We supply consumables to coating lines that evaporate metals onto wafers with an electron beam. Our customers want a removable crucible liner, one per metal, so that the melt stays off the water-cooled copper hearth and a change of metal takes minutes.

1. Fit the deep 25 cc hearth pocket, as in Thermionics sources. That size fixes the liner's outside: 44.5 ±0.1 mm across the top, to the sharp corner; 21.1 ±0.1 mm high, to pass under the cover plate; sides 15° from the axis; flat pocket floor. The pocket adds its own small side clearance. The shallow 25 cc pocket, 47 mm by 17.3 mm, is outside this order.
2. Hold at least 15 cc to the brim. Users fill to 80% at most.
3. Hold molten gold, silver and copper, up to 1,600 °C. The frozen slug must come out without breaking the liner.
4. Work at 1e-6 mbar under a 10 kV, 250 mA beam. The hearth is the only earth, and the charge must not build up voltage.
5. Need no more than half the beam power of a bare pocket for the same evaporation rate.
6. Go in and come out cold, by gloved hand or tongs, without tools. It must not jam, and it must survive a careless 100 N squeeze across the rim.
7. Keep the film clean: no more than 10 ppm of impurities in anything that faces the melt, and no chips or dust from normal handling.
8. We expect 2,000 a year, in lots of 100 to 200. Aim for a works cost under €30 each, with no tooling to write off.

The maker will be a special-materials shop with milling, grinding, turning, lapping and vacuum furnaces. It can buy in pressing, sintering, sheet-metal spinning, coating, purification and most technical ceramics, carbons and refractory metals.

**Design reasoning**

**What the pocket leaves open**

The pocket settles the outside before I start. A cone 44.5 mm across at the top, 21.1 mm high and 15° from the axis comes down to 44.5 − 2 × 21.1 × tan 15° = 33.2 mm at the base. That envelope is 25.2 cc. I have to get at least 15 cc of room inside it, so the walls and floor may use about 10 cc between them. My free choices are the material, the inside shape, the thicknesses, the edges and the finish.

The weight of the charge is small. With 15 to 17 cc inside, filled to 80% with gold at 19.3 g/cc, it is at most about 260 g, or 2.7 N with the cup's own 15 g, and the pocket floor carries it straight through the base. The loads that matter are the 100 N squeeze in the tongs and the heat.

**A material that conducts but does not stick**

The beam brings 250 mA into the charge, and the only way to earth is through the liner into the copper. That rules out alumina and plain boron nitride: they insulate, so the charge would build up voltage and arc. A spun molybdenum cup conducts, but molten copper wets it, so the slug would bond to the wall. Solid glassy carbon would suit the melt, but it is slow to make in thick sections and I don't expect it to come in under €30.

Graphite conducts, stands the temperature in vacuum with a wide margin, and is not wetted by gold, silver or copper. At about 12 µΩ·m, the current through a floor 2.3 mm thick and 28.6 mm across drops roughly 0.01 mV. I choose an isostatically pressed grade with a grain of 10 µm, purified to 5 ppm, with 45 MPa in bending. The fine grain takes a polish and holds an edge.

A thin glassy-carbon seal over the graphite would close its pores. It would also add a furnace step and its cost to every cup, and these three metals do not soak into bare graphite. With the €30 aim I leave the cup bare. The price of that is open pores, which take up moisture in storage, so a new liner has to be heated slowly the first time.

**The inside follows the outside**

The simplest inside is a straight bore. Kept to the 28.6 mm that fits at the floor, it holds π/4 × 28.6² × 18.8 = 12.1 cc, which misses the 15 cc. It also leaves nearly 8 mm of graphite at the rim against less than 3 mm near the floor, and gives the slug no draft. So the inside is a second cone, parallel to the first. The wall is then even, which keeps thermal stress down, and a slug that lifts slightly is free all round.

The wall thickness has a limit on each side. For the squeeze I treat the wall as a free ring, 18.8 mm high, pinched across a diameter. At 2.8 mm thick and 20.8 mm mean radius, the moment is 0.318 × 100 × 20.8 = 661 N·mm and the section modulus 18.8 × 2.8² / 6 = 24.6 mm³, so the stress is about 27 MPa against 45. By the same sum a 2 mm wall comes out at about 54 MPa, over the strength of the graphite. A 4 mm wall is strong enough but leaves only 14.5 cc. I take 2.8 mm, measured square to the wall.

The floor rests on copper and lies well away from a squeeze at the rim, so it can be thinner: 2.3 mm. That leaves a cavity 18.8 mm deep, 38.7 mm across the mouth and 28.6 mm across the floor, both to the sharp corners. It holds 16.9 cc.

**Seating, heat and release**

I considered a lip or a lifting tab at the rim. Either would have to clear the cover plate and would be the first thing to chip. Neither is needed to free the cup if the cone does not lock. It doesn't: tan 15° is 0.27, and graphite slides on copper in air at about 0.1 to 0.2. Once gripped, the cold cup lifts straight out, and its own weight keeps it in.

Graphite grows about 4.5 µm/m per kelvin. If the whole rim reached 1,600 °C it would widen by 44.5 × 4.5e-6 × 1,580 = 0.32 mm. The pocket's side clearance takes this first. With no clearance at all, the cup would have to ride up its cone by 0.16 / 0.27 = 0.6 mm. That is to be tested hot, since graphite slides less easily in vacuum than in air.

The power saving does not come from the graphite. At about 40 W/m·K hot, 1,000 W through the floor makes a difference of only some 90 K. The barrier is the poor contact between two dry, hard faces in vacuum. So the base stays plain and bare, with no paste, foil or fitted seat, and a thicker floor would buy little.

**Edges**

Sharp graphite chips, and a chip ends up in the film or under the base, where it makes the cup rock. Both rim edges and the foot get a 0.8 mm radius. The rim keeps a flat about 1.2 mm wide between its radii, and the widest point of the finished cup is 44.0 mm. The rounded foot also helps the cup find the pocket. The inner corner gets 0.5 mm, enough for a boring tool with a 0.4 mm nose and to take the notch out of the corner. A larger radius would be kinder to thermal stress, so the size stays open: the hot stress at that corner has to be worked out before release and the radius enlarged if it is too high. I will also watch that corner in trials.

**Turning it from rod**

Graphite cannot be cast. Pressing a cup to shape needs a tool, and the part shrinks in baking, so the cone would still have to be turned. At 2,000 a year with no tooling to write off, I turn it from bought 45 mm rod, which leaves 0.5 mm a side over the rounded rim.

It is cut dry, with dust extraction, because the pores would hold coolant and release it in the chamber. In the first grip the lathe faces the end, drills, bores the inner cone and floor, turns the outer cone and rounds the rim, then parts the cup off. Cutting both cones in one grip is what keeps the wall even. The cup is then turned round in soft jaws that wrap the cone at low pressure, and the base is faced flat and its foot rounded.

The inside is polished with dry abrasive film to about Ra 0.1 µm, so that the slug has nothing to key into and little dust stays behind. The open shape lets the film reach everywhere. The outside stays as turned. A dust blow-off and a vacuum bake finish it, and it goes into a sealed bag. The purified rod is the only bought material in the cup.

There is nothing to assemble. The user cleans the pocket, checks the cup for cracks, lowers it base first until it sits without rocking, loads the charge, and indexes the hearth once to prove the clearance before pumping down.

**Check against the brief**

1. Fit: met at nominal size, 44.5 mm to the sharp corner, 21.1 mm high and 15°. Taper and height gauges check the ±0.1 mm on each cup. Clearance under the cover plate when hot is to be tested, since the cup may ride up; the buyer must first give the pocket's side clearance and the gap under the plate.
2. Capacity: met, 16.9 cc.
3. Metals and temperature: the material suits all three at 1,600 °C. Slug release is to be tested with each.
4. Vacuum and current: the current path is met, at about 0.01 mV through the floor; even 1 Ω at the dry base would add only 0.25 V. Outgassing at 1e-6 mbar is to be tested after the bake.
5. Beam power: to be tested. I expect about a quarter of the bare pocket's, but no sum shows even the half until the heat crossing the dry contact is worked out.
6. Handling: the taper does not lock when cold and in air. Getting hold of the plain rim in the pocket is not shown, since there is no lip or tab and the cup sits flush, with its outside out of reach of tongs. A grip that clears the cover plate has to be added to the model, then tested. The 100 N squeeze is to be tested; the ring sum gives 27 MPa against 45, but it spreads the load over the full height and ignores the floor's help. If only about 11 mm of height shares the load, the stress reaches 45, so the stress at the rim itself must be calculated first and the wall thickened if it is too high.
7. Cleanliness: met for the stock, at 5 ppm. Dust, chips and traces of polishing abrasive are to be tested on finished cups.
8. Volume and cost: turning from rod suits the lots and needs no special tooling. Not costed, so the €30 is not shown: rod, turning, polishing and bake have to be priced. Bare graphite, stock rod and two short set-ups serve the €30 aim.

Some weak spots remain. If the charge runs low, the beam strikes the thin floor and carbon makes the melt spit. Melt over the rim bridges to the copper and will probably break the cup. Both stay open: trials have to find the least charge, and users need it in writing with the 80% limit. And "25 cc" also names the shallow pocket, where this liner would drop in but stand 21.1 − 17.3 = 3.8 mm proud. Nothing on the cup prevents that, so the label on the bag has to.

design.py (build123d, millimetres) builds the pieces and their assembly, and ends with product, the parts list, where each made piece names the folder of its shop programs. Its other words: order: each copy with the way it comes from, and how far; part_of: the larger machine; carries: the load of its use; yearly: how many are made in a year; spec: the ratings, loads, sizes and flows of such a product.

FILE: design.py
from math import cos, radians, tan

from build123d import *


# Outer cone and base sit in the hearth: liner 25cc, for the deep pocket of Thermionics sources
# (1.75 x 0.83 in, 15 deg). It is not for the shallow 25 cc pocket, 47 x 17.3.
# Diameters are to the sharp corners.
TOP_D = 44.5
HEIGHT = 21.1
TAPER = 15  # degrees from the axis: too wide to lock in the pocket
WALL = 2.8
FLOOR = 2.3  # plain and flat underneath
EDGE_R = 0.8  # on the rim, since sharp graphite chips; the same on the foot
CORNER_R = 0.5  # between floor and inner wall

SLOPE = tan(radians(TAPER))
BASE_D = TOP_D - 2 * HEIGHT * SLOPE
MOUTH_D = TOP_D - 2 * WALL / cos(radians(TAPER))
DEPTH = HEIGHT - FLOOR
FLOOR_D = MOUTH_D - 2 * DEPTH * SLOPE


def make_liner():
    with BuildPart() as liner:
        with BuildSketch(Plane.XZ):
            Polygon((0, 0), (BASE_D / 2, 0), (TOP_D / 2, HEIGHT), (MOUTH_D / 2, HEIGHT),
                    (FLOOR_D / 2, FLOOR), (0, FLOOR), align=None)
        revolve(axis=Axis.Z)
        foot, corner, rim = liner.edges().filter_by(GeomType.CIRCLE).group_by(Axis.Z)
        fillet(foot + rim, EDGE_R)
        fillet(corner, CORNER_R)
    return liner.part


if __name__ == "__main__":
    assembly = Compound(children=[
        Location((0, 0, 0)) * make_liner(),  # Liner-1
    ])

product = {
    "name": "Graphite e-beam crucible liner, 25 cc, for a deep pocket",
    "yearly": 2000,
    "part_of": "electron-beam evaporator",
    "pieces": {"Liner": {
        "folder": "liner",
        "material": "graphite",  # isostatic, grain 10 um, purified to 5 ppm, 45 MPa in bending
        "finish": "#4d4232 satin graphite",  # bare, as turned
        "inside": "#7a6238 polished graphite",  # uncoated, Ra 0.1 um
    }},
    "order": [{"put": ["Liner-1"]}],
    "carries": [{"on": ["Liner-1"], "newtons": 2.7}],  # a full charge of gold
    "spec": {
        "mates": [["Liner-1", "liner 25cc", [0, 0, 0], [0, 0, 1]]],  # the deep pattern of that size
        "vacuum": ["Liner-1"],
        "mbar": 1e-6,
        "wetted": ["Liner-1"],
        "meets": ["molten gold", "molten silver", "molten copper"],
        "range_c": [20, 1600],
        "watts": 2500,  # the evaporator's beam on the charge: 10 kV, 250 mA
        "grams": 15,
    },
}
